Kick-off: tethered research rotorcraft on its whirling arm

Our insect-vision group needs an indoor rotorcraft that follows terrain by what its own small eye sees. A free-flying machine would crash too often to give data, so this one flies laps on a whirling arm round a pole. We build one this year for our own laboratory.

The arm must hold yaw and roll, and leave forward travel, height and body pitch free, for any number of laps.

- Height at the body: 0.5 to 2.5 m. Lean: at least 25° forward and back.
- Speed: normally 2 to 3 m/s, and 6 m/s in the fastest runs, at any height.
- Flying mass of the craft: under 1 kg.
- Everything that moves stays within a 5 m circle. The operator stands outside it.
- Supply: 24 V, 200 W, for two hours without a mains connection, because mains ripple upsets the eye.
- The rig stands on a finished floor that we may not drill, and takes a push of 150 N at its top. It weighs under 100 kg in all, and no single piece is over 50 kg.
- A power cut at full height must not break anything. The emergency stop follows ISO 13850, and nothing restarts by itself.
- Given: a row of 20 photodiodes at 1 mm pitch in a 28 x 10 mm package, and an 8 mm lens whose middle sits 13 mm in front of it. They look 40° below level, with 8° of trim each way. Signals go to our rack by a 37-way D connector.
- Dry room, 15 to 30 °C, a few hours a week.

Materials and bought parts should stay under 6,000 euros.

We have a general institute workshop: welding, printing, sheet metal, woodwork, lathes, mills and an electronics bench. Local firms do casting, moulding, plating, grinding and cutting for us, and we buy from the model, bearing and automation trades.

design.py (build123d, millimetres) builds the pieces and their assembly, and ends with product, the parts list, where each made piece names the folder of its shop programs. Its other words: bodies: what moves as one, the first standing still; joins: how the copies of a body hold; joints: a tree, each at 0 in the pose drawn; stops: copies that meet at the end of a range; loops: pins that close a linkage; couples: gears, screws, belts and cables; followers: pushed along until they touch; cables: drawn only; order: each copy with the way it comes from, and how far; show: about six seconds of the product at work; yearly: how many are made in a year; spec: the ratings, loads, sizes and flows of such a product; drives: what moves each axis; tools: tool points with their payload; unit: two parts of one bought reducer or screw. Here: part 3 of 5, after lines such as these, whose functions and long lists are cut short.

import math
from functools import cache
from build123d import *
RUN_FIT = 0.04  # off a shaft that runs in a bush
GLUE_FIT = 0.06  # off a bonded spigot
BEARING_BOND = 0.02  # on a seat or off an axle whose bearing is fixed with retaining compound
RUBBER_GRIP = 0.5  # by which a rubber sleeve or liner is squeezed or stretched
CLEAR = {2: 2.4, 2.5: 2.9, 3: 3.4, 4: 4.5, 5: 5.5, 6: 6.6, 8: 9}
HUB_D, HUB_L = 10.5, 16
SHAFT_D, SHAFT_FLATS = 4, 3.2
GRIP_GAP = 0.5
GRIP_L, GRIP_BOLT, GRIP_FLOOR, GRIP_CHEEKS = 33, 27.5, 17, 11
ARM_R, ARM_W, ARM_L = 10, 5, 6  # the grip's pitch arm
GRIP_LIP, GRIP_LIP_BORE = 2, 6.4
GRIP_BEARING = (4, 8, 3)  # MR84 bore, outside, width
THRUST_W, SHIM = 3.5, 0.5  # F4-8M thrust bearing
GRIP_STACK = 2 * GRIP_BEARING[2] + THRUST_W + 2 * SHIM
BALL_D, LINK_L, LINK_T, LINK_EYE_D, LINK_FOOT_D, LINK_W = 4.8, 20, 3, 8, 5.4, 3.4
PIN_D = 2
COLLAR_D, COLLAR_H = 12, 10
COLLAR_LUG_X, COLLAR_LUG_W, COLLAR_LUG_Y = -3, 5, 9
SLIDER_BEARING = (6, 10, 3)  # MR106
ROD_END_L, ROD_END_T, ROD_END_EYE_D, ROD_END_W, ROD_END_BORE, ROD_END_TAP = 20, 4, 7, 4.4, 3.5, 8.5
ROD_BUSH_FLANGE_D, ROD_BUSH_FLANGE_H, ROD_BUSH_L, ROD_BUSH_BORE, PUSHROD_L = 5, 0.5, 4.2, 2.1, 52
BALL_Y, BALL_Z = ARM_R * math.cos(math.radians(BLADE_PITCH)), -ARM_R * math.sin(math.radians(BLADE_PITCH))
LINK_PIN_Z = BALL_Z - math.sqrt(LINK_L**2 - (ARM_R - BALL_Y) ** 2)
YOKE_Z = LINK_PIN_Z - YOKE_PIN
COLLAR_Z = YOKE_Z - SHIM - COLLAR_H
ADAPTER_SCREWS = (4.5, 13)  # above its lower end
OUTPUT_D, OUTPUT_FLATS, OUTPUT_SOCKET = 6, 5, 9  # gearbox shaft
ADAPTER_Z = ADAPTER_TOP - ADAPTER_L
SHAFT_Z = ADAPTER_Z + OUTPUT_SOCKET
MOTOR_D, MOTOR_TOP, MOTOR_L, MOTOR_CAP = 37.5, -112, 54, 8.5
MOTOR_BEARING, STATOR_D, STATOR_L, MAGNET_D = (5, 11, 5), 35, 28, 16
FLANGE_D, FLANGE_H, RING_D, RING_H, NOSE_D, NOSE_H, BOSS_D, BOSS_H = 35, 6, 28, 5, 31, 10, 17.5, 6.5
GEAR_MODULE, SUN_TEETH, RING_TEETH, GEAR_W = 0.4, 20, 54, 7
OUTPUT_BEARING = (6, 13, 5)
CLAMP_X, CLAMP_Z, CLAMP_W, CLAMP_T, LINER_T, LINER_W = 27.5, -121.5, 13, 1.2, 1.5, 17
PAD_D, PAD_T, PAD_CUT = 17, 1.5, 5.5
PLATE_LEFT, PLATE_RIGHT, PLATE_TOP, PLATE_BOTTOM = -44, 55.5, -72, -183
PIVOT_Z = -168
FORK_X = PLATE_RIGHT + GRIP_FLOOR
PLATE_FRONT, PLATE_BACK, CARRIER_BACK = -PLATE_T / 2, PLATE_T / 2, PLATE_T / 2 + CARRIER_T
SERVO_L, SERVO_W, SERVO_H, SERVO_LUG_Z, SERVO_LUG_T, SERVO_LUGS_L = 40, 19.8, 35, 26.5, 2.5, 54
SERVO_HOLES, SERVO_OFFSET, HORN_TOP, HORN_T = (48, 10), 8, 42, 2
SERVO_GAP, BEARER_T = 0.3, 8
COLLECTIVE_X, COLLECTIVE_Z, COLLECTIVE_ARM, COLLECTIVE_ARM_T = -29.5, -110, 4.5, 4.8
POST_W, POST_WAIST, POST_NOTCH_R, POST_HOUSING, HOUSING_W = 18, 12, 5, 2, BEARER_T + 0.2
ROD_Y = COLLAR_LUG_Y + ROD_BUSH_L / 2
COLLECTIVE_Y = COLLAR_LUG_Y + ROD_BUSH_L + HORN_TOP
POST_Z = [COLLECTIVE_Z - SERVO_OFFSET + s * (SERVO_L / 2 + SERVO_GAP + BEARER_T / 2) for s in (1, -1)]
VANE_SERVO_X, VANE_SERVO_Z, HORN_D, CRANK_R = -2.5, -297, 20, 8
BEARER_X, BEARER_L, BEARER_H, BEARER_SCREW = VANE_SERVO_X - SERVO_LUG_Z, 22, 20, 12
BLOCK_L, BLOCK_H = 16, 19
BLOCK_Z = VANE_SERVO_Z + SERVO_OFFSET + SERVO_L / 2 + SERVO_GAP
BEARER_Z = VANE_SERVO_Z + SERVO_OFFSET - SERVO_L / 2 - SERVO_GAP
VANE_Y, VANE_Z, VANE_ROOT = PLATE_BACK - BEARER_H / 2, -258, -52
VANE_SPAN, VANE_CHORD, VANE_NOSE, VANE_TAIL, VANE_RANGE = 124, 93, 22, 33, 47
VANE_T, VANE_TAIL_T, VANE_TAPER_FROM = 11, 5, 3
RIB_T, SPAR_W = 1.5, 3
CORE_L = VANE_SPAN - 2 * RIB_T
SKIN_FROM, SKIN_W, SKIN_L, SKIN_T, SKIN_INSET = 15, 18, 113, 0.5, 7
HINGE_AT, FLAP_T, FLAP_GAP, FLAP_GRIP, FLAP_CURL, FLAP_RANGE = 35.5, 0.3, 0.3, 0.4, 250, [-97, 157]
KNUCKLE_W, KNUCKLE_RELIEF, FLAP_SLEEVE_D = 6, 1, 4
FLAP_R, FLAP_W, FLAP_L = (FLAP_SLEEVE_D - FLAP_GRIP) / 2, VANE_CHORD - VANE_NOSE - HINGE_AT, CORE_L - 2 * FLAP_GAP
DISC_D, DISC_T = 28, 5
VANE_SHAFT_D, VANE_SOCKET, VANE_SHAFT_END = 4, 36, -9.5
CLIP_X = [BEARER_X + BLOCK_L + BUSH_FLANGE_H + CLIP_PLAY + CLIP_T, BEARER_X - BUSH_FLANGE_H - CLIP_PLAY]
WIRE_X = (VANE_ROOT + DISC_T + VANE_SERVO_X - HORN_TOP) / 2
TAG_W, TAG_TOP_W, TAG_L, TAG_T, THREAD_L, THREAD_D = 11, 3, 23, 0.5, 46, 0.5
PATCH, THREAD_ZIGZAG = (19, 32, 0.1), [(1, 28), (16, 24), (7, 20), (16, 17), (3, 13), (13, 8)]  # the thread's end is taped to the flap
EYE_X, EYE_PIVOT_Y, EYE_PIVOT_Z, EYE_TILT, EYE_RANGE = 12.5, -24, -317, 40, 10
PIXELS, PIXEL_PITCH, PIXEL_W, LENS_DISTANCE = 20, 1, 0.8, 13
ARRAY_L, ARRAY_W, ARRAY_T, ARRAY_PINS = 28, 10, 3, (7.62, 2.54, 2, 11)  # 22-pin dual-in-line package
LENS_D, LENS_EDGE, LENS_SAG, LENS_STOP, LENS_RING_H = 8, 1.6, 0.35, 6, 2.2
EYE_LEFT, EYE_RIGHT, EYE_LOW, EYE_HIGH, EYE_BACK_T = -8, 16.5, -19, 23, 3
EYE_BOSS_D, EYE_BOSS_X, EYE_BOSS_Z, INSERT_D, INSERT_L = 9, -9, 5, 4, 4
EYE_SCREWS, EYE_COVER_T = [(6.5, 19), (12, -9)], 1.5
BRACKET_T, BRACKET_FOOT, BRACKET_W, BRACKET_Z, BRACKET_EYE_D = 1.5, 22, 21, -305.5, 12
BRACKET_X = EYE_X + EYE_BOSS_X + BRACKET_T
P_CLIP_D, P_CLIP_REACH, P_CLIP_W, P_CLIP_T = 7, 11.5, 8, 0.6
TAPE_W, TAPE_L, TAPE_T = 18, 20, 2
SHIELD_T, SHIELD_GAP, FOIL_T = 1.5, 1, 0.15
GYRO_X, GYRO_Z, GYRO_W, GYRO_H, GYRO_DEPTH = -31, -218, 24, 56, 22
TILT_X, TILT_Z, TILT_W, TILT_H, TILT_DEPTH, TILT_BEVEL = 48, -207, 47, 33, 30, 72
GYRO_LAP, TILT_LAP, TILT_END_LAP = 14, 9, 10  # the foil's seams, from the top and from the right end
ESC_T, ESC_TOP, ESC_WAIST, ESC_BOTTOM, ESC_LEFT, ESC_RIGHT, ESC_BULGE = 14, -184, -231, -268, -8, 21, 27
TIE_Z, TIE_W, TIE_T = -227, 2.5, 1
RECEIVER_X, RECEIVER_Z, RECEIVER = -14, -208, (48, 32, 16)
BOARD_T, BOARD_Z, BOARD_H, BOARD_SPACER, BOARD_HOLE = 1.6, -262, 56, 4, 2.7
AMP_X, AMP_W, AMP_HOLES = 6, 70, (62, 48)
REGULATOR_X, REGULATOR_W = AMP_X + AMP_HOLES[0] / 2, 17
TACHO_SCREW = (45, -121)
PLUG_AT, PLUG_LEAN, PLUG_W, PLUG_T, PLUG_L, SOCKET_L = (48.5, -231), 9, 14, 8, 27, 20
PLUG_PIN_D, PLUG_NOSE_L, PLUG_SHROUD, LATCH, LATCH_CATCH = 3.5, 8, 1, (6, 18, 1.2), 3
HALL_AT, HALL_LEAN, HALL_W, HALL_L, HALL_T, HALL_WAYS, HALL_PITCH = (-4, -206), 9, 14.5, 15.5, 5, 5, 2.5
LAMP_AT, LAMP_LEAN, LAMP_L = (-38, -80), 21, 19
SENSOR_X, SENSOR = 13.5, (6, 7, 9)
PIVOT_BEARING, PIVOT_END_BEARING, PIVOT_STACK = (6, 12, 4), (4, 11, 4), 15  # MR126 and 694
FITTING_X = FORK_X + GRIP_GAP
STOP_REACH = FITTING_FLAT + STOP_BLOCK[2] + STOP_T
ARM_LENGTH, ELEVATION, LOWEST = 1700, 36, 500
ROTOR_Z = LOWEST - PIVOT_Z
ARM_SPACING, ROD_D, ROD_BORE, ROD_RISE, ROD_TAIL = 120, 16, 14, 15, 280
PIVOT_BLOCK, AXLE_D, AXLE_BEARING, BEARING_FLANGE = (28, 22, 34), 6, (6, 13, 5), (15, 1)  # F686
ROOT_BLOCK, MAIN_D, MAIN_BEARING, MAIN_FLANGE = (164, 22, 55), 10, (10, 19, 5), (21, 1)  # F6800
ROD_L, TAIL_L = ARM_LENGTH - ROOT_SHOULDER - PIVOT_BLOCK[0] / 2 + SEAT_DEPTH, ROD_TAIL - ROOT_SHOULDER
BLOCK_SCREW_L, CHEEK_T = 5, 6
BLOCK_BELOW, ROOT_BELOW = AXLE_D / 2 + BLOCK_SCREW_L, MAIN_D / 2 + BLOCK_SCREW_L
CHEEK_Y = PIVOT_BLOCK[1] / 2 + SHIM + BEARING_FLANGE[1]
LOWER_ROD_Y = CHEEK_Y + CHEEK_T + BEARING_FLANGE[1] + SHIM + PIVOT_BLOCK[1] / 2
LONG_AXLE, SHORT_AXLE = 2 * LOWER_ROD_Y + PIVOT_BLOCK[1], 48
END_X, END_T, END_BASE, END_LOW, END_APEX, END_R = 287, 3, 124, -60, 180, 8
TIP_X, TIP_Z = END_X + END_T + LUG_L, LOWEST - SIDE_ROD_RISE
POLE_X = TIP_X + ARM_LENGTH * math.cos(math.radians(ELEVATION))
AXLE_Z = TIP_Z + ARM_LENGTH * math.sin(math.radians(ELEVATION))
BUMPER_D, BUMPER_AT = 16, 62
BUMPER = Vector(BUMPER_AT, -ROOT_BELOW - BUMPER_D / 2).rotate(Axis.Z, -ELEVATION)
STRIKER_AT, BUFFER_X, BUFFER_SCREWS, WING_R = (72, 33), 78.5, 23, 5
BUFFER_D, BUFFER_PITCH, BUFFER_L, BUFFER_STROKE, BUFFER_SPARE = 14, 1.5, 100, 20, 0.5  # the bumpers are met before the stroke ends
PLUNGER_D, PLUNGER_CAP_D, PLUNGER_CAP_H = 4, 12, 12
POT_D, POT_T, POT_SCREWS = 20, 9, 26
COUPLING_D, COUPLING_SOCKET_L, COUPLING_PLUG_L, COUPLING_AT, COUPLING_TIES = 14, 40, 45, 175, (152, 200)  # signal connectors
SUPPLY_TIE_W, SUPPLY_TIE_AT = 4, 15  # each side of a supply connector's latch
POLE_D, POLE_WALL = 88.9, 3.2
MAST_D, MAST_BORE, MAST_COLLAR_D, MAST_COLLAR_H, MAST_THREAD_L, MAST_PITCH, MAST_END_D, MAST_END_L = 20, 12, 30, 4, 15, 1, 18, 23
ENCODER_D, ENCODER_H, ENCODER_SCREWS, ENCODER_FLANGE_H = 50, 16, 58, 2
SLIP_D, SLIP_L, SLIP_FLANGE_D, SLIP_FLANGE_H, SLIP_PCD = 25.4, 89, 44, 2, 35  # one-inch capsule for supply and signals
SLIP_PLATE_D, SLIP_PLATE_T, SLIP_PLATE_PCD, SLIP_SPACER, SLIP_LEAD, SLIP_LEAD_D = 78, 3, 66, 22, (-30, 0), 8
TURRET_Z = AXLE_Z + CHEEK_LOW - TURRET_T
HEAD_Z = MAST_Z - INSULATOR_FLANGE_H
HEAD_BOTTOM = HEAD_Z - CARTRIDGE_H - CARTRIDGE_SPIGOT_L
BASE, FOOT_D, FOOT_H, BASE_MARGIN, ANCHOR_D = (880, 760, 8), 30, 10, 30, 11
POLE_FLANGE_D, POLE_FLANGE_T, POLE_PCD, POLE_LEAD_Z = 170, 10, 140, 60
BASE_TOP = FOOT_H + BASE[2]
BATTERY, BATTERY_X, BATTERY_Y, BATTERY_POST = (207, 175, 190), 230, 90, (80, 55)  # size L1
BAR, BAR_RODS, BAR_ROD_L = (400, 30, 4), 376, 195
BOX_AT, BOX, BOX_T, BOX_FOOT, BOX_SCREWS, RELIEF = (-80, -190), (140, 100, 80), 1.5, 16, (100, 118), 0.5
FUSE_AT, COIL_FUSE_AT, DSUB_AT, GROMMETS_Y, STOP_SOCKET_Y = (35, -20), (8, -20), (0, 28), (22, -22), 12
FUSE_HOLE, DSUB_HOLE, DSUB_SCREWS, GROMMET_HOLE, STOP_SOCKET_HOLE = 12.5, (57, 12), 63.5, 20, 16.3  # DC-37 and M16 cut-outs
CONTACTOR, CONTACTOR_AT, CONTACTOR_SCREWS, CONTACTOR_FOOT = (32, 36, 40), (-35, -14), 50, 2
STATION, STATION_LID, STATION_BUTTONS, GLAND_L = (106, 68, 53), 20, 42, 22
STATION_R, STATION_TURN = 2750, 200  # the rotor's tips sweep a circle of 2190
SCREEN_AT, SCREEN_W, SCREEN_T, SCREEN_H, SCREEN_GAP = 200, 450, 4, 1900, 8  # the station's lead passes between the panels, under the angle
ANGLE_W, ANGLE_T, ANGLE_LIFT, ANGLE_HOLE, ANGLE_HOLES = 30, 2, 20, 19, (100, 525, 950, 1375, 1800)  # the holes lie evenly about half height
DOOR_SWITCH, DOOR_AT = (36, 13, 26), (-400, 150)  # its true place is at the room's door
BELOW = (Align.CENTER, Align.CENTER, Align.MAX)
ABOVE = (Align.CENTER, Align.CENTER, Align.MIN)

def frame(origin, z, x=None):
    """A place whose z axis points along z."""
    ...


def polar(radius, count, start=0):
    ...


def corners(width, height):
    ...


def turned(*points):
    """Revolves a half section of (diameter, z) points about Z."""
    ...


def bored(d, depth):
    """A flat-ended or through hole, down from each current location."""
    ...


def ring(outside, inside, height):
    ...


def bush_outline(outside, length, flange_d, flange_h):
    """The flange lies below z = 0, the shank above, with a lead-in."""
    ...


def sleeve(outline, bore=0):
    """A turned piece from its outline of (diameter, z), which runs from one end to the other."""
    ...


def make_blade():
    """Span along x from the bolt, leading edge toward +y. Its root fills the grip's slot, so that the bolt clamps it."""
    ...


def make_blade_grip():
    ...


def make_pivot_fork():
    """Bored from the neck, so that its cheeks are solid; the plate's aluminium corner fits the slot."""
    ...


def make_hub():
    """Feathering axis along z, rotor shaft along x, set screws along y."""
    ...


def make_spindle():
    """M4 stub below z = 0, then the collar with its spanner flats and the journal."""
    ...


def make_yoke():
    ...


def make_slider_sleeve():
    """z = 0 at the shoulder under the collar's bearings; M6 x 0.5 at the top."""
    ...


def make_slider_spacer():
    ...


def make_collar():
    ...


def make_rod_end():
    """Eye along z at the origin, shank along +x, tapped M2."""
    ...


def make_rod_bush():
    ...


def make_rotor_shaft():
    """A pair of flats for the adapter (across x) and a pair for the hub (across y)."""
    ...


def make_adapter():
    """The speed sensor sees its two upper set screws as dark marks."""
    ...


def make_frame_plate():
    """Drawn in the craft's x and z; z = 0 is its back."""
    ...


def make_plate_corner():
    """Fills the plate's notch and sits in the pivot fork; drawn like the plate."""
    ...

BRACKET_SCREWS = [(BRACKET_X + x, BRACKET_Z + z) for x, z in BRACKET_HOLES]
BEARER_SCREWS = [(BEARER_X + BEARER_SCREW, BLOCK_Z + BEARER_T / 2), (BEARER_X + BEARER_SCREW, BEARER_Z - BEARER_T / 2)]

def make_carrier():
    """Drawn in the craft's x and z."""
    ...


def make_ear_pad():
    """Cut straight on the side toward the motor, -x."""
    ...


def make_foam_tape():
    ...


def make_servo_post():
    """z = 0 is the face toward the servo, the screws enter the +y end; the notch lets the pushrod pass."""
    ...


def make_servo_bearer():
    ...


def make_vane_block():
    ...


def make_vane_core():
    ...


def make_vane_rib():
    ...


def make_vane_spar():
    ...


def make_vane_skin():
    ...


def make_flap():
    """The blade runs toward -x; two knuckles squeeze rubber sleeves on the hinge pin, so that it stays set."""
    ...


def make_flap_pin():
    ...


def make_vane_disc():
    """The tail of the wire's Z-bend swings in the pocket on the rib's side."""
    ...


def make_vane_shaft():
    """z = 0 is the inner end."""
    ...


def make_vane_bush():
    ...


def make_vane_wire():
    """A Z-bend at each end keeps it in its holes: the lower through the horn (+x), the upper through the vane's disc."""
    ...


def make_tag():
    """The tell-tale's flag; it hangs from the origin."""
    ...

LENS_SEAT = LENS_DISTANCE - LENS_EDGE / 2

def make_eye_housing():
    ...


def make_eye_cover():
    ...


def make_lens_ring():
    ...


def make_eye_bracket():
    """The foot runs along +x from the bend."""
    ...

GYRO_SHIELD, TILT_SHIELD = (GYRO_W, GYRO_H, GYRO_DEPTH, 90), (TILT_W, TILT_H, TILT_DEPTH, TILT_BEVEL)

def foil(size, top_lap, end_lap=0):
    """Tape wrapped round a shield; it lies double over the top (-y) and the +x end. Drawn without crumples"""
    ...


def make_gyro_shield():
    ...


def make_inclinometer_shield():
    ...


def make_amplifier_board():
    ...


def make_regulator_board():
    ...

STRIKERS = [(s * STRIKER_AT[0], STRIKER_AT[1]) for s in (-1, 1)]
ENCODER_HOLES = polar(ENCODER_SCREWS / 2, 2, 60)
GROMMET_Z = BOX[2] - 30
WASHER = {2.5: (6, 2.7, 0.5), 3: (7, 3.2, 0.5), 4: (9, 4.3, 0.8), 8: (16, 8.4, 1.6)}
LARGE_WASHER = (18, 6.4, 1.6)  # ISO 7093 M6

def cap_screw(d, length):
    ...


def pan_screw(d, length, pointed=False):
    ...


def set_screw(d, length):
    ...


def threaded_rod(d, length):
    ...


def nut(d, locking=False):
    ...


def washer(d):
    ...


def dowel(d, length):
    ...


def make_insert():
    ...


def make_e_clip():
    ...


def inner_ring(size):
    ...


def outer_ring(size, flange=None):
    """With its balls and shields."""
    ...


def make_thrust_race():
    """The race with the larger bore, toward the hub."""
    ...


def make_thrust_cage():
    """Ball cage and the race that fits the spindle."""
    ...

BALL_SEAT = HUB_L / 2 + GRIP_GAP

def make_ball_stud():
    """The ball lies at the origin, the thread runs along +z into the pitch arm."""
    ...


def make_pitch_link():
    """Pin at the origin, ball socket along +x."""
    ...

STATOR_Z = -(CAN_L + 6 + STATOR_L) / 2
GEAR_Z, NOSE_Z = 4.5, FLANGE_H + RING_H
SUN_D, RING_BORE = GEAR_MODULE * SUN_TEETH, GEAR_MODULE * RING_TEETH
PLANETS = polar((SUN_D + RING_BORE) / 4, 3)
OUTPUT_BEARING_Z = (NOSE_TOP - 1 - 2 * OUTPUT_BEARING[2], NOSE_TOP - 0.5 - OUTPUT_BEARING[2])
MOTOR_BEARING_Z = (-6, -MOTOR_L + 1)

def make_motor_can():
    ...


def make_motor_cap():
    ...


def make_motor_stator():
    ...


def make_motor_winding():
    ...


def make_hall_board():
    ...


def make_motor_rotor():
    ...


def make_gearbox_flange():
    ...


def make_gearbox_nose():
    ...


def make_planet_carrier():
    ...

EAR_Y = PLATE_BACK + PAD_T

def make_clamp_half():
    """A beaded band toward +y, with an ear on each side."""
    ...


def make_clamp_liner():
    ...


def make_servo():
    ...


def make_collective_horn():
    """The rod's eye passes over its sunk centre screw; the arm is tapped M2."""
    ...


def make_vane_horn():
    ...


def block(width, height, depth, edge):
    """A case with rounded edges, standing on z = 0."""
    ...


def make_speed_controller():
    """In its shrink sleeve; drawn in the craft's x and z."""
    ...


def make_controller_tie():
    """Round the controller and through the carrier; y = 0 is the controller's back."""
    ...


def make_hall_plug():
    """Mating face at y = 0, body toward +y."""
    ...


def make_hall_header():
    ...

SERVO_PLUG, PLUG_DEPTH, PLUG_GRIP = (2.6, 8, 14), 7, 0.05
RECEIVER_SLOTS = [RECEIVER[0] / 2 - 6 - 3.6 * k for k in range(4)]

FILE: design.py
@cache
def make_receiver():
    """Sockets in its -y end."""
    with BuildPart() as part:
        add(block(*RECEIVER, 1.5))
        with Locations(*[frame((x, -RECEIVER[1] / 2, RECEIVER[2] / 2), (0, -1, 0), (1, 0, 0)) for x in RECEIVER_SLOTS]):
            Box(SERVO_PLUG[0] - PLUG_GRIP, SERVO_PLUG[1], PLUG_DEPTH, align=BELOW, mode=Mode.SUBTRACT)
    return part.part


@cache
def make_servo_plug():
    with BuildPart() as part:
        Box(*SERVO_PLUG, align=ABOVE)
    return part.part


PLUG_PINS = [frame((s * PLUG_W / 4, -PLUG_NOSE_L, PLUG_T / 2), (0, -1, 0)) for s in (1, -1)]
PLUG_NOSE = (PLUG_W - 2 * PLUG_SHROUD, PLUG_NOSE_L, PLUG_T - 2 * PLUG_SHROUD)


@cache
def make_supply_socket():
    """On the craft, the dead side: its pins stand in a shroud. Mating face at y = 0, body toward -y."""
    with BuildPart() as part:
        with Locations((0, -SOCKET_L / 2)):
            add(block(PLUG_W, SOCKET_L, PLUG_T, 1))
        with Locations((0, -PLUG_NOSE_L / 2, PLUG_T / 2)):
            Box(*PLUG_NOSE, mode=Mode.SUBTRACT)
        with Locations(*PLUG_PINS):
            Cylinder(PLUG_PIN_D / 2, PLUG_NOSE_L - 1, align=BELOW)
        with Locations((0, -1.5 * LATCH_CATCH, PLUG_T)):
            Box(LATCH_CATCH, LATCH_CATCH, LATCH[2], align=ABOVE)
    return part.part


@cache
def make_supply_plug():
    """On the cable, the live side: its contacts lie deep in its nose, and a latch on its back keeps it in."""
    with BuildPart() as part:
        with Locations((0, PLUG_L / 2)):
            add(block(PLUG_W, PLUG_L, PLUG_T, 1.5))
        with Locations((0, PLUG_L - 4)):
            add(block(PLUG_W + 1.4, 6, PLUG_T, 1))
        with Locations((0, -PLUG_NOSE_L / 2, PLUG_T / 2)):
            Box(*PLUG_NOSE)
        with Locations(*PLUG_PINS):
            bored(PLUG_PIN_D, PLUG_NOSE_L)
        with Locations((0, 0, PLUG_T)):
            Box(*LATCH, align=ABOVE)
        with Locations((0, -1.5 * LATCH_CATCH, PLUG_T)):
            Box(LATCH_CATCH, LATCH_CATCH, LATCH[2], align=ABOVE, mode=Mode.SUBTRACT)
    return part.part


@cache
def make_speed_sensor():
    """Emitter and detector look toward -x."""
    with BuildPart() as part:
        add(block(*SENSOR, 0.5))
        with Locations(*[frame((-SENSOR[0] / 2, y, 3), (-1, 0, 0)) for y in (-1.5, 1.5)]):
            bored(2.2, 0.8)
    return part.part


@cache
def make_tacho_module():
    """Its lug lies at the origin."""
    with BuildPart() as part:
        with Locations((11, -1.5)):
            add(block(14, 15, 8, 1))
        with BuildSketch():
            with Locations((3, 0)):
                SlotCenterToCenter(6, 7)
        extrude(amount=2)
        Hole(CLEAR[2.5] / 2)
    return part.part


@cache
def make_lamp_sleeve():
    with BuildPart() as part:
        with BuildSketch():
            RectangleRounded(4.6, 4, 1.2)
        extrude(amount=LAMP_L)
    return part.part


@cache
def make_lamp():
    with BuildPart() as part:
        turned((0, 0), (3.8, 0), (3.8, 1), (3, 1), (3, 3.7), (0, 3.7))
        with Locations((0, 0, 3.7)):
            Sphere(1.5, arc_size1=0, align=ABOVE)
    return part.part


@cache
def make_photodiode_array():
    with BuildPart() as part:
        Box(ARRAY_W, ARRAY_L, ARRAY_T, align=BELOW)
        with GridLocations(0, PIXEL_PITCH, 1, PIXELS):
            Box(4, PIXEL_W, 0.2, align=BELOW, mode=Mode.SUBTRACT)
        with Locations((0, 0, -ARRAY_T)), GridLocations(*ARRAY_PINS):
            Box(0.3, 0.5, 3.5, align=BELOW)
    return part.part


@cache
def make_lens():
    with BuildPart() as part:
        with BuildSketch(Plane.XZ):
            with BuildLine():
                top = ThreePointArc((0, LENS_EDGE + LENS_SAG), (LENS_STOP / 4, LENS_EDGE + 0.75 * LENS_SAG), (LENS_STOP / 2 - 0.1, LENS_EDGE))
                Polyline(top @ 1, (LENS_D / 2, LENS_EDGE), (LENS_D / 2, 0), (0, 0), top @ 0)
            make_face()
        revolve(axis=Axis.Z)
    return part.part


@cache
def make_p_clip():
    """Its screw lies at the origin, its loop toward +x."""
    centre = (P_CLIP_REACH, P_CLIP_D / 2 + P_CLIP_T)
    with BuildPart() as part:
        with BuildSketch(Plane.XZ):
            with Locations((-P_CLIP_W / 2, 0)):
                Rectangle(P_CLIP_REACH + P_CLIP_W / 2, P_CLIP_T, align=(Align.MIN, Align.MIN))
            with Locations(centre):
                Circle(P_CLIP_D / 2 + P_CLIP_T)
                Circle(P_CLIP_D / 2, mode=Mode.SUBTRACT)
        extrude(amount=P_CLIP_W / 2, both=True)
        Hole(BOARD_HOLE / 2)
    return part.part


@cache
def make_thumb_nut():
    with BuildPart() as part:
        turned((2, 0), (4, 0), (4, 2.6), (8, 2.6), (8, 4.6), (2, 4.6))
    return part.part


# ================================================================ bought parts of the rig
POWER_D, SIGNAL_D = 7, 3.5


@cache
def cable_tie(d, reach):
    """Round a tube (along z) and the cables on its +y side."""
    with BuildPart() as part:
        with BuildSketch():
            with Locations((0, reach / 2)):
                SlotCenterToCenter(reach, d + 2 * TIE_T, rotation=90)
                SlotCenterToCenter(reach, d, rotation=90, mode=Mode.SUBTRACT)
        extrude(amount=4)
    return part.part


@cache
def supply_tie(d):
    """Round a tube (along z) and the supply connector that lies on its +y side."""
    with BuildPart() as part:
        with BuildSketch():
            for band, mode in ((TIE_T, Mode.ADD), (0, Mode.SUBTRACT)):
                side, corner, top = d / 2 + band, PLUG_W / 2 + band, d / 2 + PLUG_T + band
                Circle(side, mode=mode)
                Polygon((side, 0), (corner, top), (-corner, top), (-side, 0), align=None, mode=mode)
        extrude(amount=SUPPLY_TIE_W / 2, both=True)
    return part.part


PLUNGER_L = BUFFER_STROKE + 10


@cache
def make_shock_absorber():
    """Threaded all along; it hangs from z = 0, and its plunger bottoms at the end of the stroke."""
    with BuildPart() as part:
        turned((0, -BUFFER_L), (BUFFER_D - 2, -BUFFER_L), (BUFFER_D, 1 - BUFFER_L), (BUFFER_D, -1), (BUFFER_D - 2, 0), (0, 0))
        bored(PLUNGER_D + RUN_FIT, PLUNGER_L + 1)
    return part.part


@cache
def make_absorber_plunger():
    """Its cap stands on z = 0."""
    with BuildPart() as part:
        turned((0, PLUNGER_CAP_H), (PLUNGER_CAP_D - 1, PLUNGER_CAP_H), (PLUNGER_CAP_D, PLUNGER_CAP_H - 0.5), (PLUNGER_CAP_D, 0), (PLUNGER_D, 0), (PLUNGER_D, -PLUNGER_L), (0, -PLUNGER_L))
    return part.part


COUPLING_NOSE = (9, 8)


@cache
def make_signal_coupling_socket():
    """Mating face at z = 0, body below."""
    with BuildPart() as part:
        turned((0, -COUPLING_SOCKET_L), (9, -COUPLING_SOCKET_L), (COUPLING_D, 6 - COUPLING_SOCKET_L), (COUPLING_D, 0), (0, 0))
        bored(*COUPLING_NOSE)
    return part.part


@cache
def make_signal_coupling_plug():
    with BuildPart() as part:
        turned((0, 0), (COUPLING_D - 1, 0), (COUPLING_D, 0.5), (COUPLING_D, COUPLING_PLUG_L - 8), (9, COUPLING_PLUG_L), (0, COUPLING_PLUG_L))
        Cylinder(COUPLING_NOSE[0] / 2, COUPLING_NOSE[1], align=BELOW)
    return part.part


POT_SOCKET, POT_PLUG = (8, 12, POT_T), (7, 6, 5)
ENCODER_SOCKET, ENCODER_PLUG = (10, 8, 6), (6, 9)


@cache
def make_potentiometer():
    with BuildPart() as part:
        Cylinder(POT_D / 2, POT_T, align=ABOVE)
        Box(*POT_SOCKET, align=(Align.CENTER, Align.MIN, Align.MIN))
        with BuildSketch():
            SlotCenterToCenter(POT_SCREWS, 7)
        extrude(amount=1.5)
        Hole(5.05)
        with GridLocations(POT_SCREWS, 0, 2, 1):
            Hole(CLEAR[3] / 2)
    return part.part


@cache
def make_encoder():
    """Hangs from z = 0."""
    with BuildPart() as part:
        Cylinder(ENCODER_D / 2, ENCODER_H, align=BELOW)
        with Locations((SLIP_LEAD[0] + 1, 0)):
            Box(*ENCODER_SOCKET, align=BELOW)
        with BuildSketch():
            SlotCenterToCenter(ENCODER_SCREWS, 9, rotation=60)
        extrude(amount=-ENCODER_FLANGE_H)
        Hole(12.05)
        with Locations(*ENCODER_HOLES):
            Hole(CLEAR[3] / 2)
    return part.part


@cache
def make_slip_ring():
    """Its flange stands on z = 0."""
    with BuildPart() as part:
        turned((0, -SLIP_L), (SLIP_D, -SLIP_L), (SLIP_D, 0), (SLIP_FLANGE_D, 0), (SLIP_FLANGE_D, SLIP_FLANGE_H), (MAST_BORE + 0.1, SLIP_FLANGE_H), (MAST_BORE + 0.1, 6 - SLIP_L), (0, 6 - SLIP_L))
        with Locations(*polar(SLIP_PCD / 2, 3)):
            Hole(CLEAR[3] / 2)
    return part.part


SLIP_STUB = 12


@cache
def make_slip_ring_rotor():
    with BuildPart() as part:
        turned((0, 6.1 - SLIP_L), (MAST_BORE - GLUE_FIT, 6.1 - SLIP_L), (MAST_BORE - GLUE_FIT, SLIP_STUB), (0, SLIP_STUB))
    return part.part


LOCK_RING_D, LOCK_RING_H = 32, 9.6  # GUK 20 x 1

@cache
def make_spindle_nut():
    with BuildPart() as part:
        turned((MAST_D, 0), (27, 0), (LOCK_RING_D, 1.5), (LOCK_RING_D, 6.5), (27, LOCK_RING_H), (MAST_D, LOCK_RING_H))
        with PolarLocations(LOCK_RING_D / 2, 4):
            Box(4, 4, LOCK_RING_H, align=ABOVE, mode=Mode.SUBTRACT)
    return part.part


def edge_bush(hole, length):
    """Its collar lies on z = 0, its shank runs down into the hole."""
    return FLIP * sleeve(bush_outline(hole + RUBBER_GRIP, length, hole + 3, 1), hole - 1.6)


@cache
def grommet(wall, flange=GROMMET_HOLE + 5):
    """The wall lies below z = 0."""
    with BuildPart() as part:
        turned((15, 2), (flange, 2), (flange, 0), (GROMMET_HOLE, 0), (GROMMET_HOLE, -wall), (GROMMET_HOLE + 1, -wall), (GROMMET_HOLE - 1, -wall - 2), (15, -wall - 2))
    return part.part


POST_CONE, POST_CLAMP_W, POST_CLAMP_H = (9.5, 8.5, 18), 32, 24
BATTERY_CASE_H = BATTERY[2] - POST_CONE[2]


@cache
def make_battery():
    """The plus post is toward +x."""
    with BuildPart() as part:
        with BuildSketch():
            RectangleRounded(BATTERY[0] - 4, BATTERY[1] - 4, 5)
        extrude(amount=BATTERY_CASE_H - 20)
        with BuildSketch(Plane.XY.offset(BATTERY_CASE_H - 20)):
            RectangleRounded(*BATTERY[:2], 6)
        extrude(amount=20)
        with Locations(*[(s * BATTERY_POST[0], BATTERY_POST[1], BATTERY_CASE_H) for s in (1, -1)]):
            Cone(*POST_CONE, align=ABOVE)
    return part.part


@cache
def post_clamp(length):
    """In its insulating cover; the post stands at the origin."""
    with BuildPart() as part:
        with Locations((0, (POST_CLAMP_W - length) / 2, 1)):
            add(block(POST_CLAMP_W, length, POST_CLAMP_H - 1, 4))
        Cone(*POST_CONE, align=ABOVE, mode=Mode.SUBTRACT)
    return part.part


@cache
def make_contactor():
    with BuildPart() as part:
        add(block(*CONTACTOR, 1))
        with BuildSketch():
            SlotCenterToCenter(CONTACTOR_SCREWS, 12, rotation=90)
        extrude(amount=CONTACTOR_FOOT)
        with GridLocations(0, CONTACTOR_SCREWS, 1, 2):
            Hole(CLEAR[4] / 2)
    return part.part


GLAND_Z = (STATION[2] - STATION_LID) / 2


@cache
def make_control_station():
    """Its cable gland points along +x, and the one for the door's switch along +y."""
    with BuildPart() as part:
        add(block(*STATION, 5))
        with BuildSketch(Plane.XY.offset(STATION[2] - STATION_LID)):  # the lid's seam
            Rectangle(STATION[0] + 2, STATION[1] + 2)
            RectangleRounded(STATION[0] - 1, STATION[1] - 1, 4.5, mode=Mode.SUBTRACT)
        extrude(amount=0.6, mode=Mode.SUBTRACT)
        with Locations(*[(x, y, STATION[2]) for x, y in corners(STATION[0] - 18, STATION[1] - 18)]):
            bored(7, 3)  # the lid's screws
        with Locations(frame((STATION[0] / 2, 0, GLAND_Z), (1, 0, 0)), frame((0, STATION[1] / 2, GLAND_Z), (0, 1, 0))):
            Cylinder(8.5, GLAND_L, align=ABOVE)
    return part.part


@cache
def make_door_switch():
    """Drawn shut: its latching magnet clings to its +y side."""
    with BuildPart() as part:
        with Locations((0, 0), (0, DOOR_SWITCH[1])):
            add(block(*DOOR_SWITCH, 1))
    return part.part


@cache
def make_stop_button():
    """A mushroom head with its release key."""
    with BuildPart() as part:
        turned((0, 27), (30, 26), (40, 21), (40, 16), (24, 14), (24, 5), (30, 5), (30, 0), (0, 0))
        with Locations((0, 0, 26)):
            Box(2.5, 18, 16, align=ABOVE)
    return part.part


@cache
def make_start_button():
    """Flush in its bezel."""
    with BuildPart() as part:
        turned((0, 9), (23, 9), (23, 11), (27, 11), (29, 9), (29, 0), (0, 0))
    return part.part


STOP_SOCKET_FRONT, STOP_SOCKET_BACK, STOP_PLUG_L = 6, 16, 42


@cache
def make_stop_socket():
    """M12 panel socket: M16 x 1.5 under its flange, then the contacts."""
    with BuildPart() as part:
        turned((0, STOP_SOCKET_FRONT), (15, STOP_SOCKET_FRONT), (15, 4), (20, 4), (20, 0), (16, 0), (16, -10), (11, -10), (11, -STOP_SOCKET_BACK), (0, -STOP_SOCKET_BACK))
    return part.part


@cache
def make_stop_plug():
    with BuildPart() as part:
        turned((0, 0), (15, 0), (15, 11), (12, 11), (12, 13), (14, 13), (14, 30), (9, STOP_PLUG_L), (0, STOP_PLUG_L))
    return part.part


@cache
def make_fuse_holder():
    with BuildPart() as part:
        turned((0, 12), (13, 12), (13, 3), (16, 3), (16, 0), (12, 0), (12, -9), (10.6, -9), (10.6, -36), (0, -36))
    return part.part


@cache
def make_signal_socket():
    with BuildPart() as part:
        with BuildSketch():
            RectangleRounded(69.3, 12.5, 1)
        extrude(amount=1)
        with BuildSketch(Plane.XY.offset(-8)):
            Trapezoid(55, 8, 80)
        extrude(amount=15)
        with GridLocations(DSUB_SCREWS, 0, 2, 1):
            Hole(1.6)
    return part.part


@cache
def make_foot():
    with BuildPart() as part:
        Cone(0.42 * FOOT_D, FOOT_D / 2, FOOT_H, align=BELOW)
    return part.part


# ================================================================ places on the craft
def place(x, y, z, way=(0, 0, 1), across=None):
    return frame((x, y, ROTOR_Z + z), way, across)


def front(x, y, z):
    """Local z toward the viewer, local y up."""
    return place(x, y, z, (0, -1, 0), (1, 0, 0))


def back(x, y, z):
    """Local z away from the viewer, local y down."""
    return place(x, y, z, (0, 1, 0), (1, 0, 0))


def up(z):
    return Pos(0, 0, z)


X, Y, Z = (1, 0, 0), (0, 1, 0), (0, 0, 1)
MINUS_X, MINUS_Y, MINUS_Z = (-1, 0, 0), (0, -1, 0), (0, 0, -1)
FLIP = Rot(180, 0, 0)

HEAD = [place(0, 0, 0) * Rot(0, 0, turn) for turn in (0, 180)]
GRIPS = [side * frame((HUB_L / 2 + GRIP_GAP, 0, 0), X, (0, -BALL_Y, BALL_Z)) for side in HEAD]
FORK = place(FORK_X, 0, PIVOT_Z, MINUS_X, MINUS_Z)
BLADES = [grip * frame((0, 0, GRIP_BOLT), MINUS_Y, Z) for grip in GRIPS]
BOLTS = [grip * frame((0, s * GRIP_CHEEKS / 2, GRIP_BOLT), (0, s, 0)) for grip, s in zip([*GRIPS, FORK], (-1, -1, 1))]
RADIALS = [grip * up(z) for grip in GRIPS for z in (GRIP_LIP, GRIP_LIP + GRIP_STACK - GRIP_BEARING[2])]
THRUSTS = [grip * up(GRIP_LIP + GRIP_BEARING[2] + SHIM) for grip in GRIPS]
PIVOT_END_SEAT = FORK * up(PIVOT_STACK - PIVOT_END_BEARING[2])
LINKS = [side * frame((-LINK_T / 2, -ARM_R, LINK_PIN_Z), X, (0, ARM_R - BALL_Y, BALL_Z - LINK_PIN_Z)) for side in HEAD]
SLIDER_BEARINGS = [place(0, 0, COLLAR_Z + z) for z in (0, COLLAR_H - SLIDER_BEARING[2])]
MOTOR = place(0, 0, MOTOR_TOP)
CLAMPS = [place(0, 0, CLAMP_Z) * Rot(0, 0, turn) for turn in (0, 180)]
PADS = [half * frame((s * CLAMP_X, y, 0), Y, (s, 0, 0)) for y in (PLATE_BACK, EAR_Y + CLAMP_T) for half in CLAMPS for s in (-1, 1)]
PAD_FACE = EAR_Y + CLAMP_T + PAD_T

ROD_TOP = Vector(COLLAR_LUG_X, ROD_Y, COLLAR_Z + COLLAR_H / 2)
ROD_FOOT = Vector(COLLECTIVE_X + COLLECTIVE_ARM, ROD_Y, COLLECTIVE_Z)
ROD_ENDS = [place(*ROD_TOP, Y, ROD_FOOT - ROD_TOP), place(*ROD_FOOT, MINUS_Y, ROD_TOP - ROD_FOOT)]
ROD_BUSHES = [end * up(ROD_BUSH_L / 2) * FLIP for end in ROD_ENDS]
PUSHROD = place(*(ROD_TOP + ROD_FOOT) / 2, ROD_TOP - ROD_FOOT) * up(PUSHROD_L / 2)
COLLECTIVE_SERVO = place(COLLECTIVE_X, COLLECTIVE_Y, COLLECTIVE_Z, MINUS_Y, MINUS_Z)
VANE_SERVO = place(VANE_SERVO_X, VANE_Y, VANE_SERVO_Z, MINUS_X, Z)
POSTS = [place(COLLECTIVE_X, PLATE_BACK - POST_HOUSING, z - s * BEARER_T / 2, (0, 0, s), (s, 0, 0)) for z, s in zip(POST_Z, (1, -1))]
LUG_PLACES = [Pos(SERVO_OFFSET + x, y, SERVO_LUG_Z) for x, y in corners(*SERVO_HOLES)]
SERVO_SCREWS = [COLLECTIVE_SERVO * lug * FLIP for lug in LUG_PLACES] + [VANE_SERVO * lug * up(SERVO_LUG_T) for lug in LUG_PLACES]

VANE = place(VANE_ROOT - RIB_T, VANE_Y, VANE_Z, MINUS_X, MINUS_Z)
VANE_SIDES = [VANE, VANE * up(CORE_L) * FLIP]
TAPER = (VANE_T - VANE_TAIL_T) / 2 / (VANE_TAIL - VANE_TAPER_FROM)
SKINS = [VANE * frame((SKIN_FROM, s * (VANE_T / 2 - TAPER * (SKIN_FROM - VANE_TAPER_FROM)), SKIN_INSET + SKIN_L / 2), (TAPER, s, 0), (1, -s * TAPER, 0)) for s in (1, -1)]
FLAP = VANE * frame((HINGE_AT, FLAP_T + FLAP_R, CORE_L / 2), MINUS_Y, MINUS_X)
PATCH_AT = FLAP * Pos(PATCH[1] / 2 - FLAP_W, (PATCH[0] - FLAP_L) / 2) * FLIP
THREAD_TOP = Vector(VANE_ROOT - VANE_SPAN + 3, VANE_Y - FLAP_R - FLAP_T - THREAD_D / 2, VANE_Z + VANE_NOSE - VANE_CHORD)
TAG_AT = THREAD_TOP + Vector(-6, 0, -THREAD_L)  # it hangs a little outward
EYE = place(EYE_X, EYE_PIVOT_Y, EYE_PIVOT_Z, Vector(MINUS_Y).rotate(Axis.X, EYE_TILT), X) * up(-EYE_BOSS_Z)
EYE_PIVOT = place(EYE_X + EYE_BOSS_X, EYE_PIVOT_Y, EYE_PIVOT_Z, MINUS_X)

TAPE_FRONT = PLATE_BACK - TAPE_T
GYRO, INCLINOMETER = (GYRO_W - 4, GYRO_H - 4, GYRO_DEPTH - TAPE_T - SHIELD_T), (TILT_W - 4, TILT_H - 4, TILT_DEPTH - TAPE_T - SHIELD_T)
GYRO_HOOD, TILT_HOOD = back(GYRO_X, PLATE_BACK - GYRO_DEPTH, GYRO_Z), back(TILT_X, PLATE_BACK - TILT_DEPTH, TILT_Z)
ESC_X = (ESC_LEFT + ESC_RIGHT) / 2
TAPES = [*[front(x, PLATE_BACK, z) for x, z in ((GYRO_X, GYRO_Z + 9), (TILT_X - 4, TILT_Z), (ESC_X - 3, ESC_TOP - 14), (ESC_X + 2, ESC_BOTTOM + 18))], back(RECEIVER_X, CARRIER_BACK, RECEIVER_Z)]
RECEIVER_PLACE = back(RECEIVER_X, CARRIER_BACK + TAPE_T, RECEIVER_Z)
SERVO_PLUGS = [RECEIVER_PLACE * frame((x, PLUG_DEPTH - RECEIVER[1] / 2, RECEIVER[2] / 2), MINUS_Y, X) for x in RECEIVER_SLOTS]
HALL = front(HALL_AT[0], TAPE_FRONT - ESC_T, HALL_AT[1]) * Rot(0, 0, HALL_LEAN)
SUPPLY = back(PLUG_AT[0], CARRIER_BACK, PLUG_AT[1]) * Rot(0, 0, -PLUG_LEAN)
LAMP = place(LAMP_AT[0], PLATE_BACK + 2, LAMP_AT[1]) * Rot(0, LAMP_LEAN, 0)
AMPLIFIER = place(AMP_X, CARRIER_BACK + BOARD_SPACER, BOARD_Z, Y, MINUS_X)
REGULATOR = front(REGULATOR_X, PLATE_BACK - BOARD_SPACER, BOARD_Z)
BOARD_BACK = CARRIER_BACK + BOARD_SPACER + BOARD_T
P_CLIP = back(BRACKET_SCREWS[1][0], CARRIER_BACK, BRACKET_SCREWS[1][1])
STOP_PLATE = place(FITTING_X, 0, PIVOT_Z - STOP_REACH)

# ================================================================ places on the rig
POLE = Pos(POLE_X, 0, 0)
END_PLATE = frame((END_X, 0, LOWEST), X, Y)
LOWER_ARM = POLE * up(AXLE_Z) * Rot(0, -ELEVATION, 0)
UPPER_ARM = up(ARM_SPACING) * LOWER_ARM
RODS = [LOWER_ARM * Pos(0, -LOWER_ROD_Y, 0), LOWER_ARM * Pos(0, LOWER_ROD_Y, 0), UPPER_ARM]
TIP = Pos(-ARM_LENGTH, 0, 0)
ROOTS, TIPS = RODS[:2], [rod * TIP for rod in RODS]
BLOCK_SCREWS = [*[pivot * up(BEARING_BOND / 2 - below) * FLIP for pivots, below in ((ROOTS, ROOT_BELOW), ([*TIPS, UPPER_ARM], BLOCK_BELOW)) for pivot in pivots],
                *[root * Pos(x, 0, z + (MAIN_D - BEARING_BOND) / 2 + BLOCK_SCREW_L) for root in ROOTS for x, z in STRIKERS]]
TAILS = [rod * frame((ROD_TAIL, 0, ROD_RISE), X) for rod in RODS]
AXLES = [Vector(x, 0, z + rise) for rise in (0, ARM_SPACING) for x, z in ((POLE_X, AXLE_Z), (TIP_X, TIP_Z))]
FLANGE_Y = (CHEEK_Y + CHEEK_T + BEARING_FLANGE[1], CHEEK_Y - BEARING_FLANGE[1])  # lower flanges lie outside, upper ones inside
AXLE_SEATS = [frame(axis + Vector(0, s * FLANGE_Y[k // 2], 0), (0, s if k > 1 else -s, 0)) for k, axis in enumerate(AXLES) for s in (-1, 1)]
MAIN_BEARINGS, ARM_BEARINGS = AXLE_SEATS[:2], AXLE_SEATS[2:]
STOP_BARS = [frame((POLE_X + s * BUMPER.X, -LONG_AXLE / 2, AXLE_Z + BUMPER.Y), Y) for s in (-1, 1)]
BUMPER_L = LONG_AXLE / 2 - CHEEK_Y - CHEEK_T
STRIKER_BARS = [LOWER_ARM * frame((x, -LONG_AXLE / 2, z), Y) for x, z in STRIKERS]
BUFFERS = [POLE * Pos(s * BUFFER_X, 0, AXLE_Z) for s in (-1, 1)]
PLUNGERS_OUT = (BUFFER_SPARE, BUFFER_STROKE)  # the arm lies on the first
COUPLING_Y = (ROD_D + COUPLING_D) / 2
ARM_COUPLING = RODS[1] * frame((-COUPLING_AT, COUPLING_Y, ROD_RISE), MINUS_X)
ARM_SUPPLY = RODS[0] * frame((-COUPLING_AT, -ROD_D / 2, ROD_RISE), MINUS_Y, MINUS_Z)
POT = frame((POLE_X, CHEEK_Y + CHEEK_T, AXLE_Z + ARM_SPACING), Y, X)
CARTRIDGE = POLE * up(HEAD_Z)
TURRET = POLE * up(TURRET_Z)
SLIP_PLATE = POLE * up(HEAD_BOTTOM - SLIP_SPACER - SLIP_PLATE_T)
SLIP_BOTTOM = SLIP_PLATE * up(SLIP_PLATE_T - SLIP_L)
POLE_COUPLING = SLIP_BOTTOM * FLIP * up(COUPLING_SOCKET_L)
POLE_SUPPLY = SLIP_BOTTOM * frame((COUPLING_D / 2, 0, -COUPLING_SOCKET_L), X, MINUS_Y)
SUPPLY_CONNECTORS = [SUPPLY, ARM_SUPPLY, POLE_SUPPLY]
ENCODER_LEAD = POLE * Pos(*SLIP_LEAD, HEAD_BOTTOM - ENCODER_SOCKET[2]) * FLIP
BATTERIES = [POLE * Pos(BATTERY_X, s * BATTERY_Y, BASE_TOP) * Rot(0, 0, 90 - 90 * s) for s in (-1, 1)]
PLUS_POST, MINUS_POST = [[battery * Pos(s * BATTERY_POST[0], BATTERY_POST[1], BATTERY_CASE_H) for battery in BATTERIES] for s in (1, -1)]
BAR_TOP = BASE_TOP + BATTERY_CASE_H + BAR[2]
BOX_FLOOR = POLE * Pos(*BOX_AT, BASE_TOP)
PANEL = BOX_FLOOR * up(BOX[2])
GROMMETS = [BOX_FLOOR * frame((BOX[0] / 2, y, BOX[2] - GROMMET_Z), X) for y in GROMMETS_Y]
FUSES = [PANEL * Pos(*spot) for spot in (FUSE_AT, COIL_FUSE_AT)]
STOP_SOCKET = BOX_FLOOR * frame((-BOX[0] / 2, STOP_SOCKET_Y, BOX[2] - GROMMET_Z), MINUS_X)
STATION_PLACE = POLE * Rot(0, 0, STATION_TURN) * Pos(STATION_R, 0) * Rot(0, 0, 180)
SCREEN = STATION_PLACE * Pos(SCREEN_AT, 0) * Rot(0, 0, 135)  # its corner points at the pole
SCREEN_SIDES = [SCREEN, SCREEN * frame((0, 0, SCREEN_H), MINUS_Z, Y)]
SCREEN_SCREWS = [side * frame((ANGLE_HOLE, -SCREEN_T, z), MINUS_Y) for side in SCREEN_SIDES for z in ANGLE_HOLES]
DOOR = STATION_PLACE * Pos(*DOOR_AT)
POLE_GROMMET = POLE * frame((0, -POLE_D / 2, BASE_TOP + POLE_FLANGE_T + POLE_LEAD_Z), MINUS_Y)
DSUB_PLACES = [PANEL * Pos(DSUB_AT[0] + s * DSUB_SCREWS / 2, DSUB_AT[1]) for s in (-1, 1)]

if __name__ == "__main__":
    arm_rod = ring(ROD_D, ROD_BORE, ROD_L)
    planet = ring((RING_BORE - SUN_D) / 2 - 0.1, 3.02, GEAR_W)
    outer_shim, inner_shim, axle_shim = ring(7.9, 6, SHIM), ring(5.2, 4.05, SHIM), ring(8, 6.05, SHIM)
    main_shim, large_washer, flap_sleeve = ring(13, 10.05, SHIM), ring(*LARGE_WASHER), ring(FLAP_SLEEVE_D, PIN_D + GLUE_FIT, KNUCKLE_W)
    board_spacer, bumper, slip_spacer = ring(5, BOARD_HOLE, BOARD_SPACER), ring(BUMPER_D, MAIN_D - RUBBER_GRIP, BUMPER_L), ring(7, 4.2, SLIP_SPACER)
    assembly = Compound(children=[
        # rotor head
        *[blade * make_blade() for blade in BLADES],  # Blade
        *[grip * make_blade_grip() for grip in GRIPS],  # Blade grip
        FORK * make_pivot_fork(),  # Pivot fork-1
        *[bolt * cap_screw(3, 16) for bolt in BOLTS],  # Grip bolt
        *[bolt * up(-GRIP_CHEEKS) * FLIP * nut(3, True) for bolt in BOLTS],  # Grip nut
        *[grip * up(-GRIP_GAP) * make_spindle() for grip in GRIPS],  # Spindle
        *[seat * inner_ring(GRIP_BEARING) for seat in RADIALS],  # Grip bearing inner
        *[seat * outer_ring(GRIP_BEARING) for seat in RADIALS],  # Grip bearing outer
        *[seat * make_thrust_race() for seat in THRUSTS],  # Thrust race
        *[seat * make_thrust_cage() for seat in THRUSTS],  # Thrust cage
        *[seat * up(-SHIM) * outer_shim for seat in THRUSTS],  # Outer shim
        *[seat * up(THRUST_W) * inner_shim for seat in THRUSTS],  # Inner shim
        *[grip * up(GRIP_LIP + GRIP_STACK) * washer(2.5) for grip in GRIPS],  # End washer
        *[grip * up(GRIP_LIP + GRIP_STACK + WASHER[2.5][2]) * cap_screw(2.5, 6) for grip in GRIPS],  # End screw
        place(0, 0, 0, X, Z) * make_hub(),  # Hub-1
        *[side * frame((0, SHAFT_FLATS / 2 + 3, 0), Y) * set_screw(3, 3) for side in HEAD],  # Hub screw
        *[grip * Pos(ARM_R, 0, -BALL_SEAT) * make_ball_stud() for grip in GRIPS],  # Ball stud
        *[link * make_pitch_link() for link in LINKS],  # Pitch link
        *[side * frame((-4, -ARM_R, LINK_PIN_Z), X) * dowel(PIN_D, 8) for side in HEAD],  # Link pin
        place(0, 0, YOKE_Z) * make_yoke(),  # Yoke-1
        place(0, 0, COLLAR_Z) * make_slider_sleeve(),  # Slider sleeve-1
        *[seat * inner_ring(SLIDER_BEARING) for seat in SLIDER_BEARINGS],  # Slider bearing inner
        *[seat * outer_ring(SLIDER_BEARING) for seat in SLIDER_BEARINGS],  # Slider bearing outer
        place(0, 0, COLLAR_Z + SLIDER_BEARING[2]) * make_slider_spacer(),  # Slider spacer-1
        place(0, 0, YOKE_Z - SHIM) * axle_shim,  # Slider shim-1
        place(0, 0, COLLAR_Z) * make_collar(),  # Collar-1
        *[end * make_rod_end() for end in ROD_ENDS],  # Rod end
        *[bush * make_rod_bush() for bush in ROD_BUSHES],  # Rod bush
        ROD_BUSHES[0] * up(-ROD_BUSH_FLANGE_H) * FLIP * pan_screw(2, 10),  # Rod screw-1
        ROD_BUSHES[1] * up(-ROD_BUSH_FLANGE_H) * FLIP * pan_screw(2, 8),  # Horn screw-1
        PUSHROD * threaded_rod(2, PUSHROD_L),  # Pushrod-1
        *[end * frame((ROD_END_L, 0, 0), X) * nut(2) for end in ROD_ENDS],  # Rod nut
        place(0, 0, SHAFT_Z) * make_rotor_shaft(),  # Rotor shaft-1
        place(0, 0, ADAPTER_Z) * make_adapter(),  # Adapter-1
        *[side * frame((OUTPUT_FLATS / 2 + 5, 0, ADAPTER_Z + ADAPTER_SCREWS[0]), X) * set_screw(3, 5) for side in HEAD],  # Gearbox set screw
        *[side * frame((SHAFT_FLATS / 2 + 5, 0, ADAPTER_Z + ADAPTER_SCREWS[1]), X) * set_screw(3, 5) for side in HEAD],  # Shaft set screw
        # geared motor and its clamp
        MOTOR * make_motor_can(),  # Motor can-1
        MOTOR * make_motor_cap(),  # Motor cap-1
        MOTOR * up(STATOR_Z) * make_motor_stator(),  # Motor stator-1
        MOTOR * up(STATOR_Z) * make_motor_winding(),  # Motor winding-1
        MOTOR * up(6 - MOTOR_L) * make_hall_board(),  # Hall board-1
        MOTOR * make_motor_rotor(),  # Motor rotor-1
        *[MOTOR * up(z) * inner_ring(MOTOR_BEARING) for z in MOTOR_BEARING_Z],  # Motor bearing inner
        *[MOTOR * up(z) * outer_ring(MOTOR_BEARING) for z in MOTOR_BEARING_Z],  # Motor bearing outer
        MOTOR * up(GEAR_Z) * ring(SUN_D, 5, GEAR_W),  # Sun gear-1
        *[MOTOR * Pos(x, y, GEAR_Z) * planet for x, y in PLANETS],  # Planet gear
        MOTOR * up(3) * ring(RING_D, RING_BORE, NOSE_Z),  # Ring gear-1
        MOTOR * make_planet_carrier(),  # Planet carrier-1
        MOTOR * make_gearbox_flange(),  # Gearbox flange-1
        MOTOR * make_gearbox_nose(),  # Gearbox nose-1
        *[MOTOR * up(z) * inner_ring(OUTPUT_BEARING) for z in OUTPUT_BEARING_Z],  # Output bearing inner
        *[MOTOR * up(z) * outer_ring(OUTPUT_BEARING) for z in OUTPUT_BEARING_Z],  # Output bearing outer
        *[half * make_clamp_half() for half in CLAMPS],  # Clamp half
        *[half * make_clamp_liner() for half in CLAMPS],  # Clamp liner
        *[pad * make_ear_pad() for pad in PADS],  # Ear pad
        *[front(s * CLAMP_X, -PAD_FACE, CLAMP_Z) * pan_screw(4, 20) for s in (-1, 1)],  # Clamp screw
        *[back(s * CLAMP_X, PAD_FACE, CLAMP_Z) * washer(4) for s in (-1, 1)],  # Clamp washer
        *[back(s * CLAMP_X, PAD_FACE + WASHER[4][2], CLAMP_Z) * nut(4, True) for s in (-1, 1)],  # Clamp nut
        # frame and servos
        front(0, PLATE_BACK, 0) * make_frame_plate(),  # Frame plate-1
        front(0, PLATE_BACK, 0) * make_plate_corner(),  # Plate corner-1
        front(0, CARRIER_BACK, 0) * make_carrier(),  # Carrier-1
        *[post * make_servo_post() for post in POSTS],  # Servo post
        place(BEARER_X, VANE_Y, BLOCK_Z) * make_vane_block(),  # Vane block-1
        place(BEARER_X, VANE_Y, BEARER_Z - BEARER_T) * make_servo_bearer(),  # Servo bearer-1
        *[back(x, CARRIER_BACK, z) * pan_screw(2.2, 9.5, True) for x, z in BEARER_SCREWS],  # Bearer screw
        COLLECTIVE_SERVO * make_servo(),  # Collective servo-1
        COLLECTIVE_SERVO * make_collective_horn(),  # Collective horn-1
        VANE_SERVO * make_servo(),  # Vane servo-1
        VANE_SERVO * make_vane_horn(),  # Vane horn-1
        *[screw * pan_screw(2.2, 9.5, True) for screw in SERVO_SCREWS],  # Servo screw
        # vane
        VANE * make_vane_core(),  # Vane core-1
        *[VANE * up(z) * make_vane_rib() for z in (-RIB_T, CORE_L)],  # Vane rib
        *[side * frame((0, VANE_T / 2 - RIB_T, 0), Y, Z) * make_vane_spar() for side in VANE_SIDES],  # Vane spar
        *[skin * make_vane_skin() for skin in SKINS],  # Vane skin
        FLAP * make_flap(),  # Flap-1
        VANE * Pos(HINGE_AT, 0, -RIB_T) * make_flap_pin(),  # Flap pin-1
        *[VANE * Pos(HINGE_AT, 0, z) * flap_sleeve for z in (FLAP_GAP, CORE_L - FLAP_GAP - KNUCKLE_W)],  # Flap sleeve
        VANE * up(-RIB_T - DISC_T) * make_vane_disc(),  # Vane disc-1
        place(VANE_SHAFT_END, VANE_Y, VANE_Z, MINUS_X) * make_vane_shaft(),  # Vane shaft-1
        *[place(x, VANE_Y, VANE_Z, way) * make_vane_bush() for x, way in ((BEARER_X, X), (BEARER_X + BLOCK_L, MINUS_X))],  # Vane bush

        *[place(x, VANE_Y, VANE_Z, MINUS_X, Y) * make_e_clip() for x in CLIP_X],  # Vane clip
        place(WIRE_X, VANE_Y - CRANK_R, VANE_SERVO_Z) * make_vane_wire(),  # Vane wire-1
        front(*TAG_AT) * up(-TAG_T / 2) * make_tag(),  # Tell-tale tag-1
        PATCH_AT * Box(PATCH[1], PATCH[0], PATCH[2], align=ABOVE),  # Thread tape-1
        # eye
        EYE * make_eye_housing(),  # Eye housing-1
        EYE * up(-EYE_BACK_T - EYE_COVER_T) * make_eye_cover(),  # Eye cover-1
        EYE * make_photodiode_array(),  # Photodiode array-1
        EYE * up(LENS_SEAT) * make_lens(),  # Lens-1
        EYE * up(LENS_SEAT + LENS_EDGE) * make_lens_ring(),  # Lens ring-1
        *[EYE * Pos(x, y, -EYE_BACK_T - EYE_COVER_T) * FLIP * pan_screw(2, 10) for x, y in EYE_SCREWS],  # Eye screw
        EYE * Pos(*EYE_SCREWS[0], EYE_BACK_T) * make_thumb_nut(),  # Eye thumb nut-1
        EYE * Pos(*EYE_SCREWS[1], EYE_BACK_T) * nut(2, True),  # Eye nut-1
        EYE_PIVOT * make_insert(),  # Eye insert-1
        EYE_PIVOT * up(BRACKET_T) * washer(3),  # Tilt washer-1
        EYE_PIVOT * up(BRACKET_T + WASHER[3][2]) * cap_screw(3, 6),  # Tilt screw-1
        front(BRACKET_X, PLATE_BACK, BRACKET_Z) * make_eye_bracket(),  # Eye bracket-1
        *[front(x, PLATE_BACK - BRACKET_T, z) * pan_screw(2.5, 8) for x, z in BRACKET_SCREWS],  # Bracket screw
        *[back(x, CARRIER_BACK + under, z) * nut(2.5, True) for (x, z), under in zip(BRACKET_SCREWS, (0, P_CLIP_T))],  # Bracket nut
        P_CLIP * make_p_clip(),  # Cable clip-1
        # electronics on the craft
        *[tape * make_foam_tape() for tape in TAPES],  # Foam tape
        front(GYRO_X, TAPE_FRONT, GYRO_Z) * block(*GYRO, 1),  # Gyroscope-1
        GYRO_HOOD * make_gyro_shield(),  # Gyro shield-1
        GYRO_HOOD * foil(GYRO_SHIELD, GYRO_LAP),  # Gyro foil-1
        front(TILT_X, TAPE_FRONT, TILT_Z) * block(*INCLINOMETER, 1),  # Inclinometer-1
        TILT_HOOD * make_inclinometer_shield(),  # Inclinometer shield-1
        TILT_HOOD * foil(TILT_SHIELD, TILT_LAP, TILT_END_LAP),  # Inclinometer foil-1
        front(0, TAPE_FRONT, 0) * make_speed_controller(),  # Speed controller-1
        place(ESC_X, TAPE_FRONT, TIE_Z) * make_controller_tie(),  # Controller tie-1
        HALL * make_hall_plug(),  # Hall plug-1
        HALL * make_hall_header(),  # Hall header-1
        RECEIVER_PLACE * make_receiver(),  # Receiver-1
        *[plug * make_servo_plug() for plug in SERVO_PLUGS],  # Servo plug
        *[spot * make_supply_socket() for spot in SUPPLY_CONNECTORS],  # Supply socket
        *[spot * make_supply_plug() for spot in SUPPLY_CONNECTORS],  # Supply plug
        place(SENSOR_X, 0, PLATE_TOP) * make_speed_sensor(),  # Speed sensor-1
        back(TACHO_SCREW[0], PLATE_BACK, TACHO_SCREW[1]) * make_tacho_module(),  # Tacho module-1
        front(TACHO_SCREW[0], PLATE_FRONT, TACHO_SCREW[1]) * pan_screw(2.5, 10),  # Tacho screw-1
        back(TACHO_SCREW[0], PLATE_BACK + 2, TACHO_SCREW[1]) * nut(2.5, True),  # Tacho nut-1
        LAMP * make_lamp_sleeve(),  # Lamp sleeve-1
        LAMP * up(LAMP_L) * make_lamp(),  # Lamp-1
        AMPLIFIER * make_amplifier_board(),  # Amplifier board-1
        REGULATOR * make_regulator_board(),  # Regulator board-1
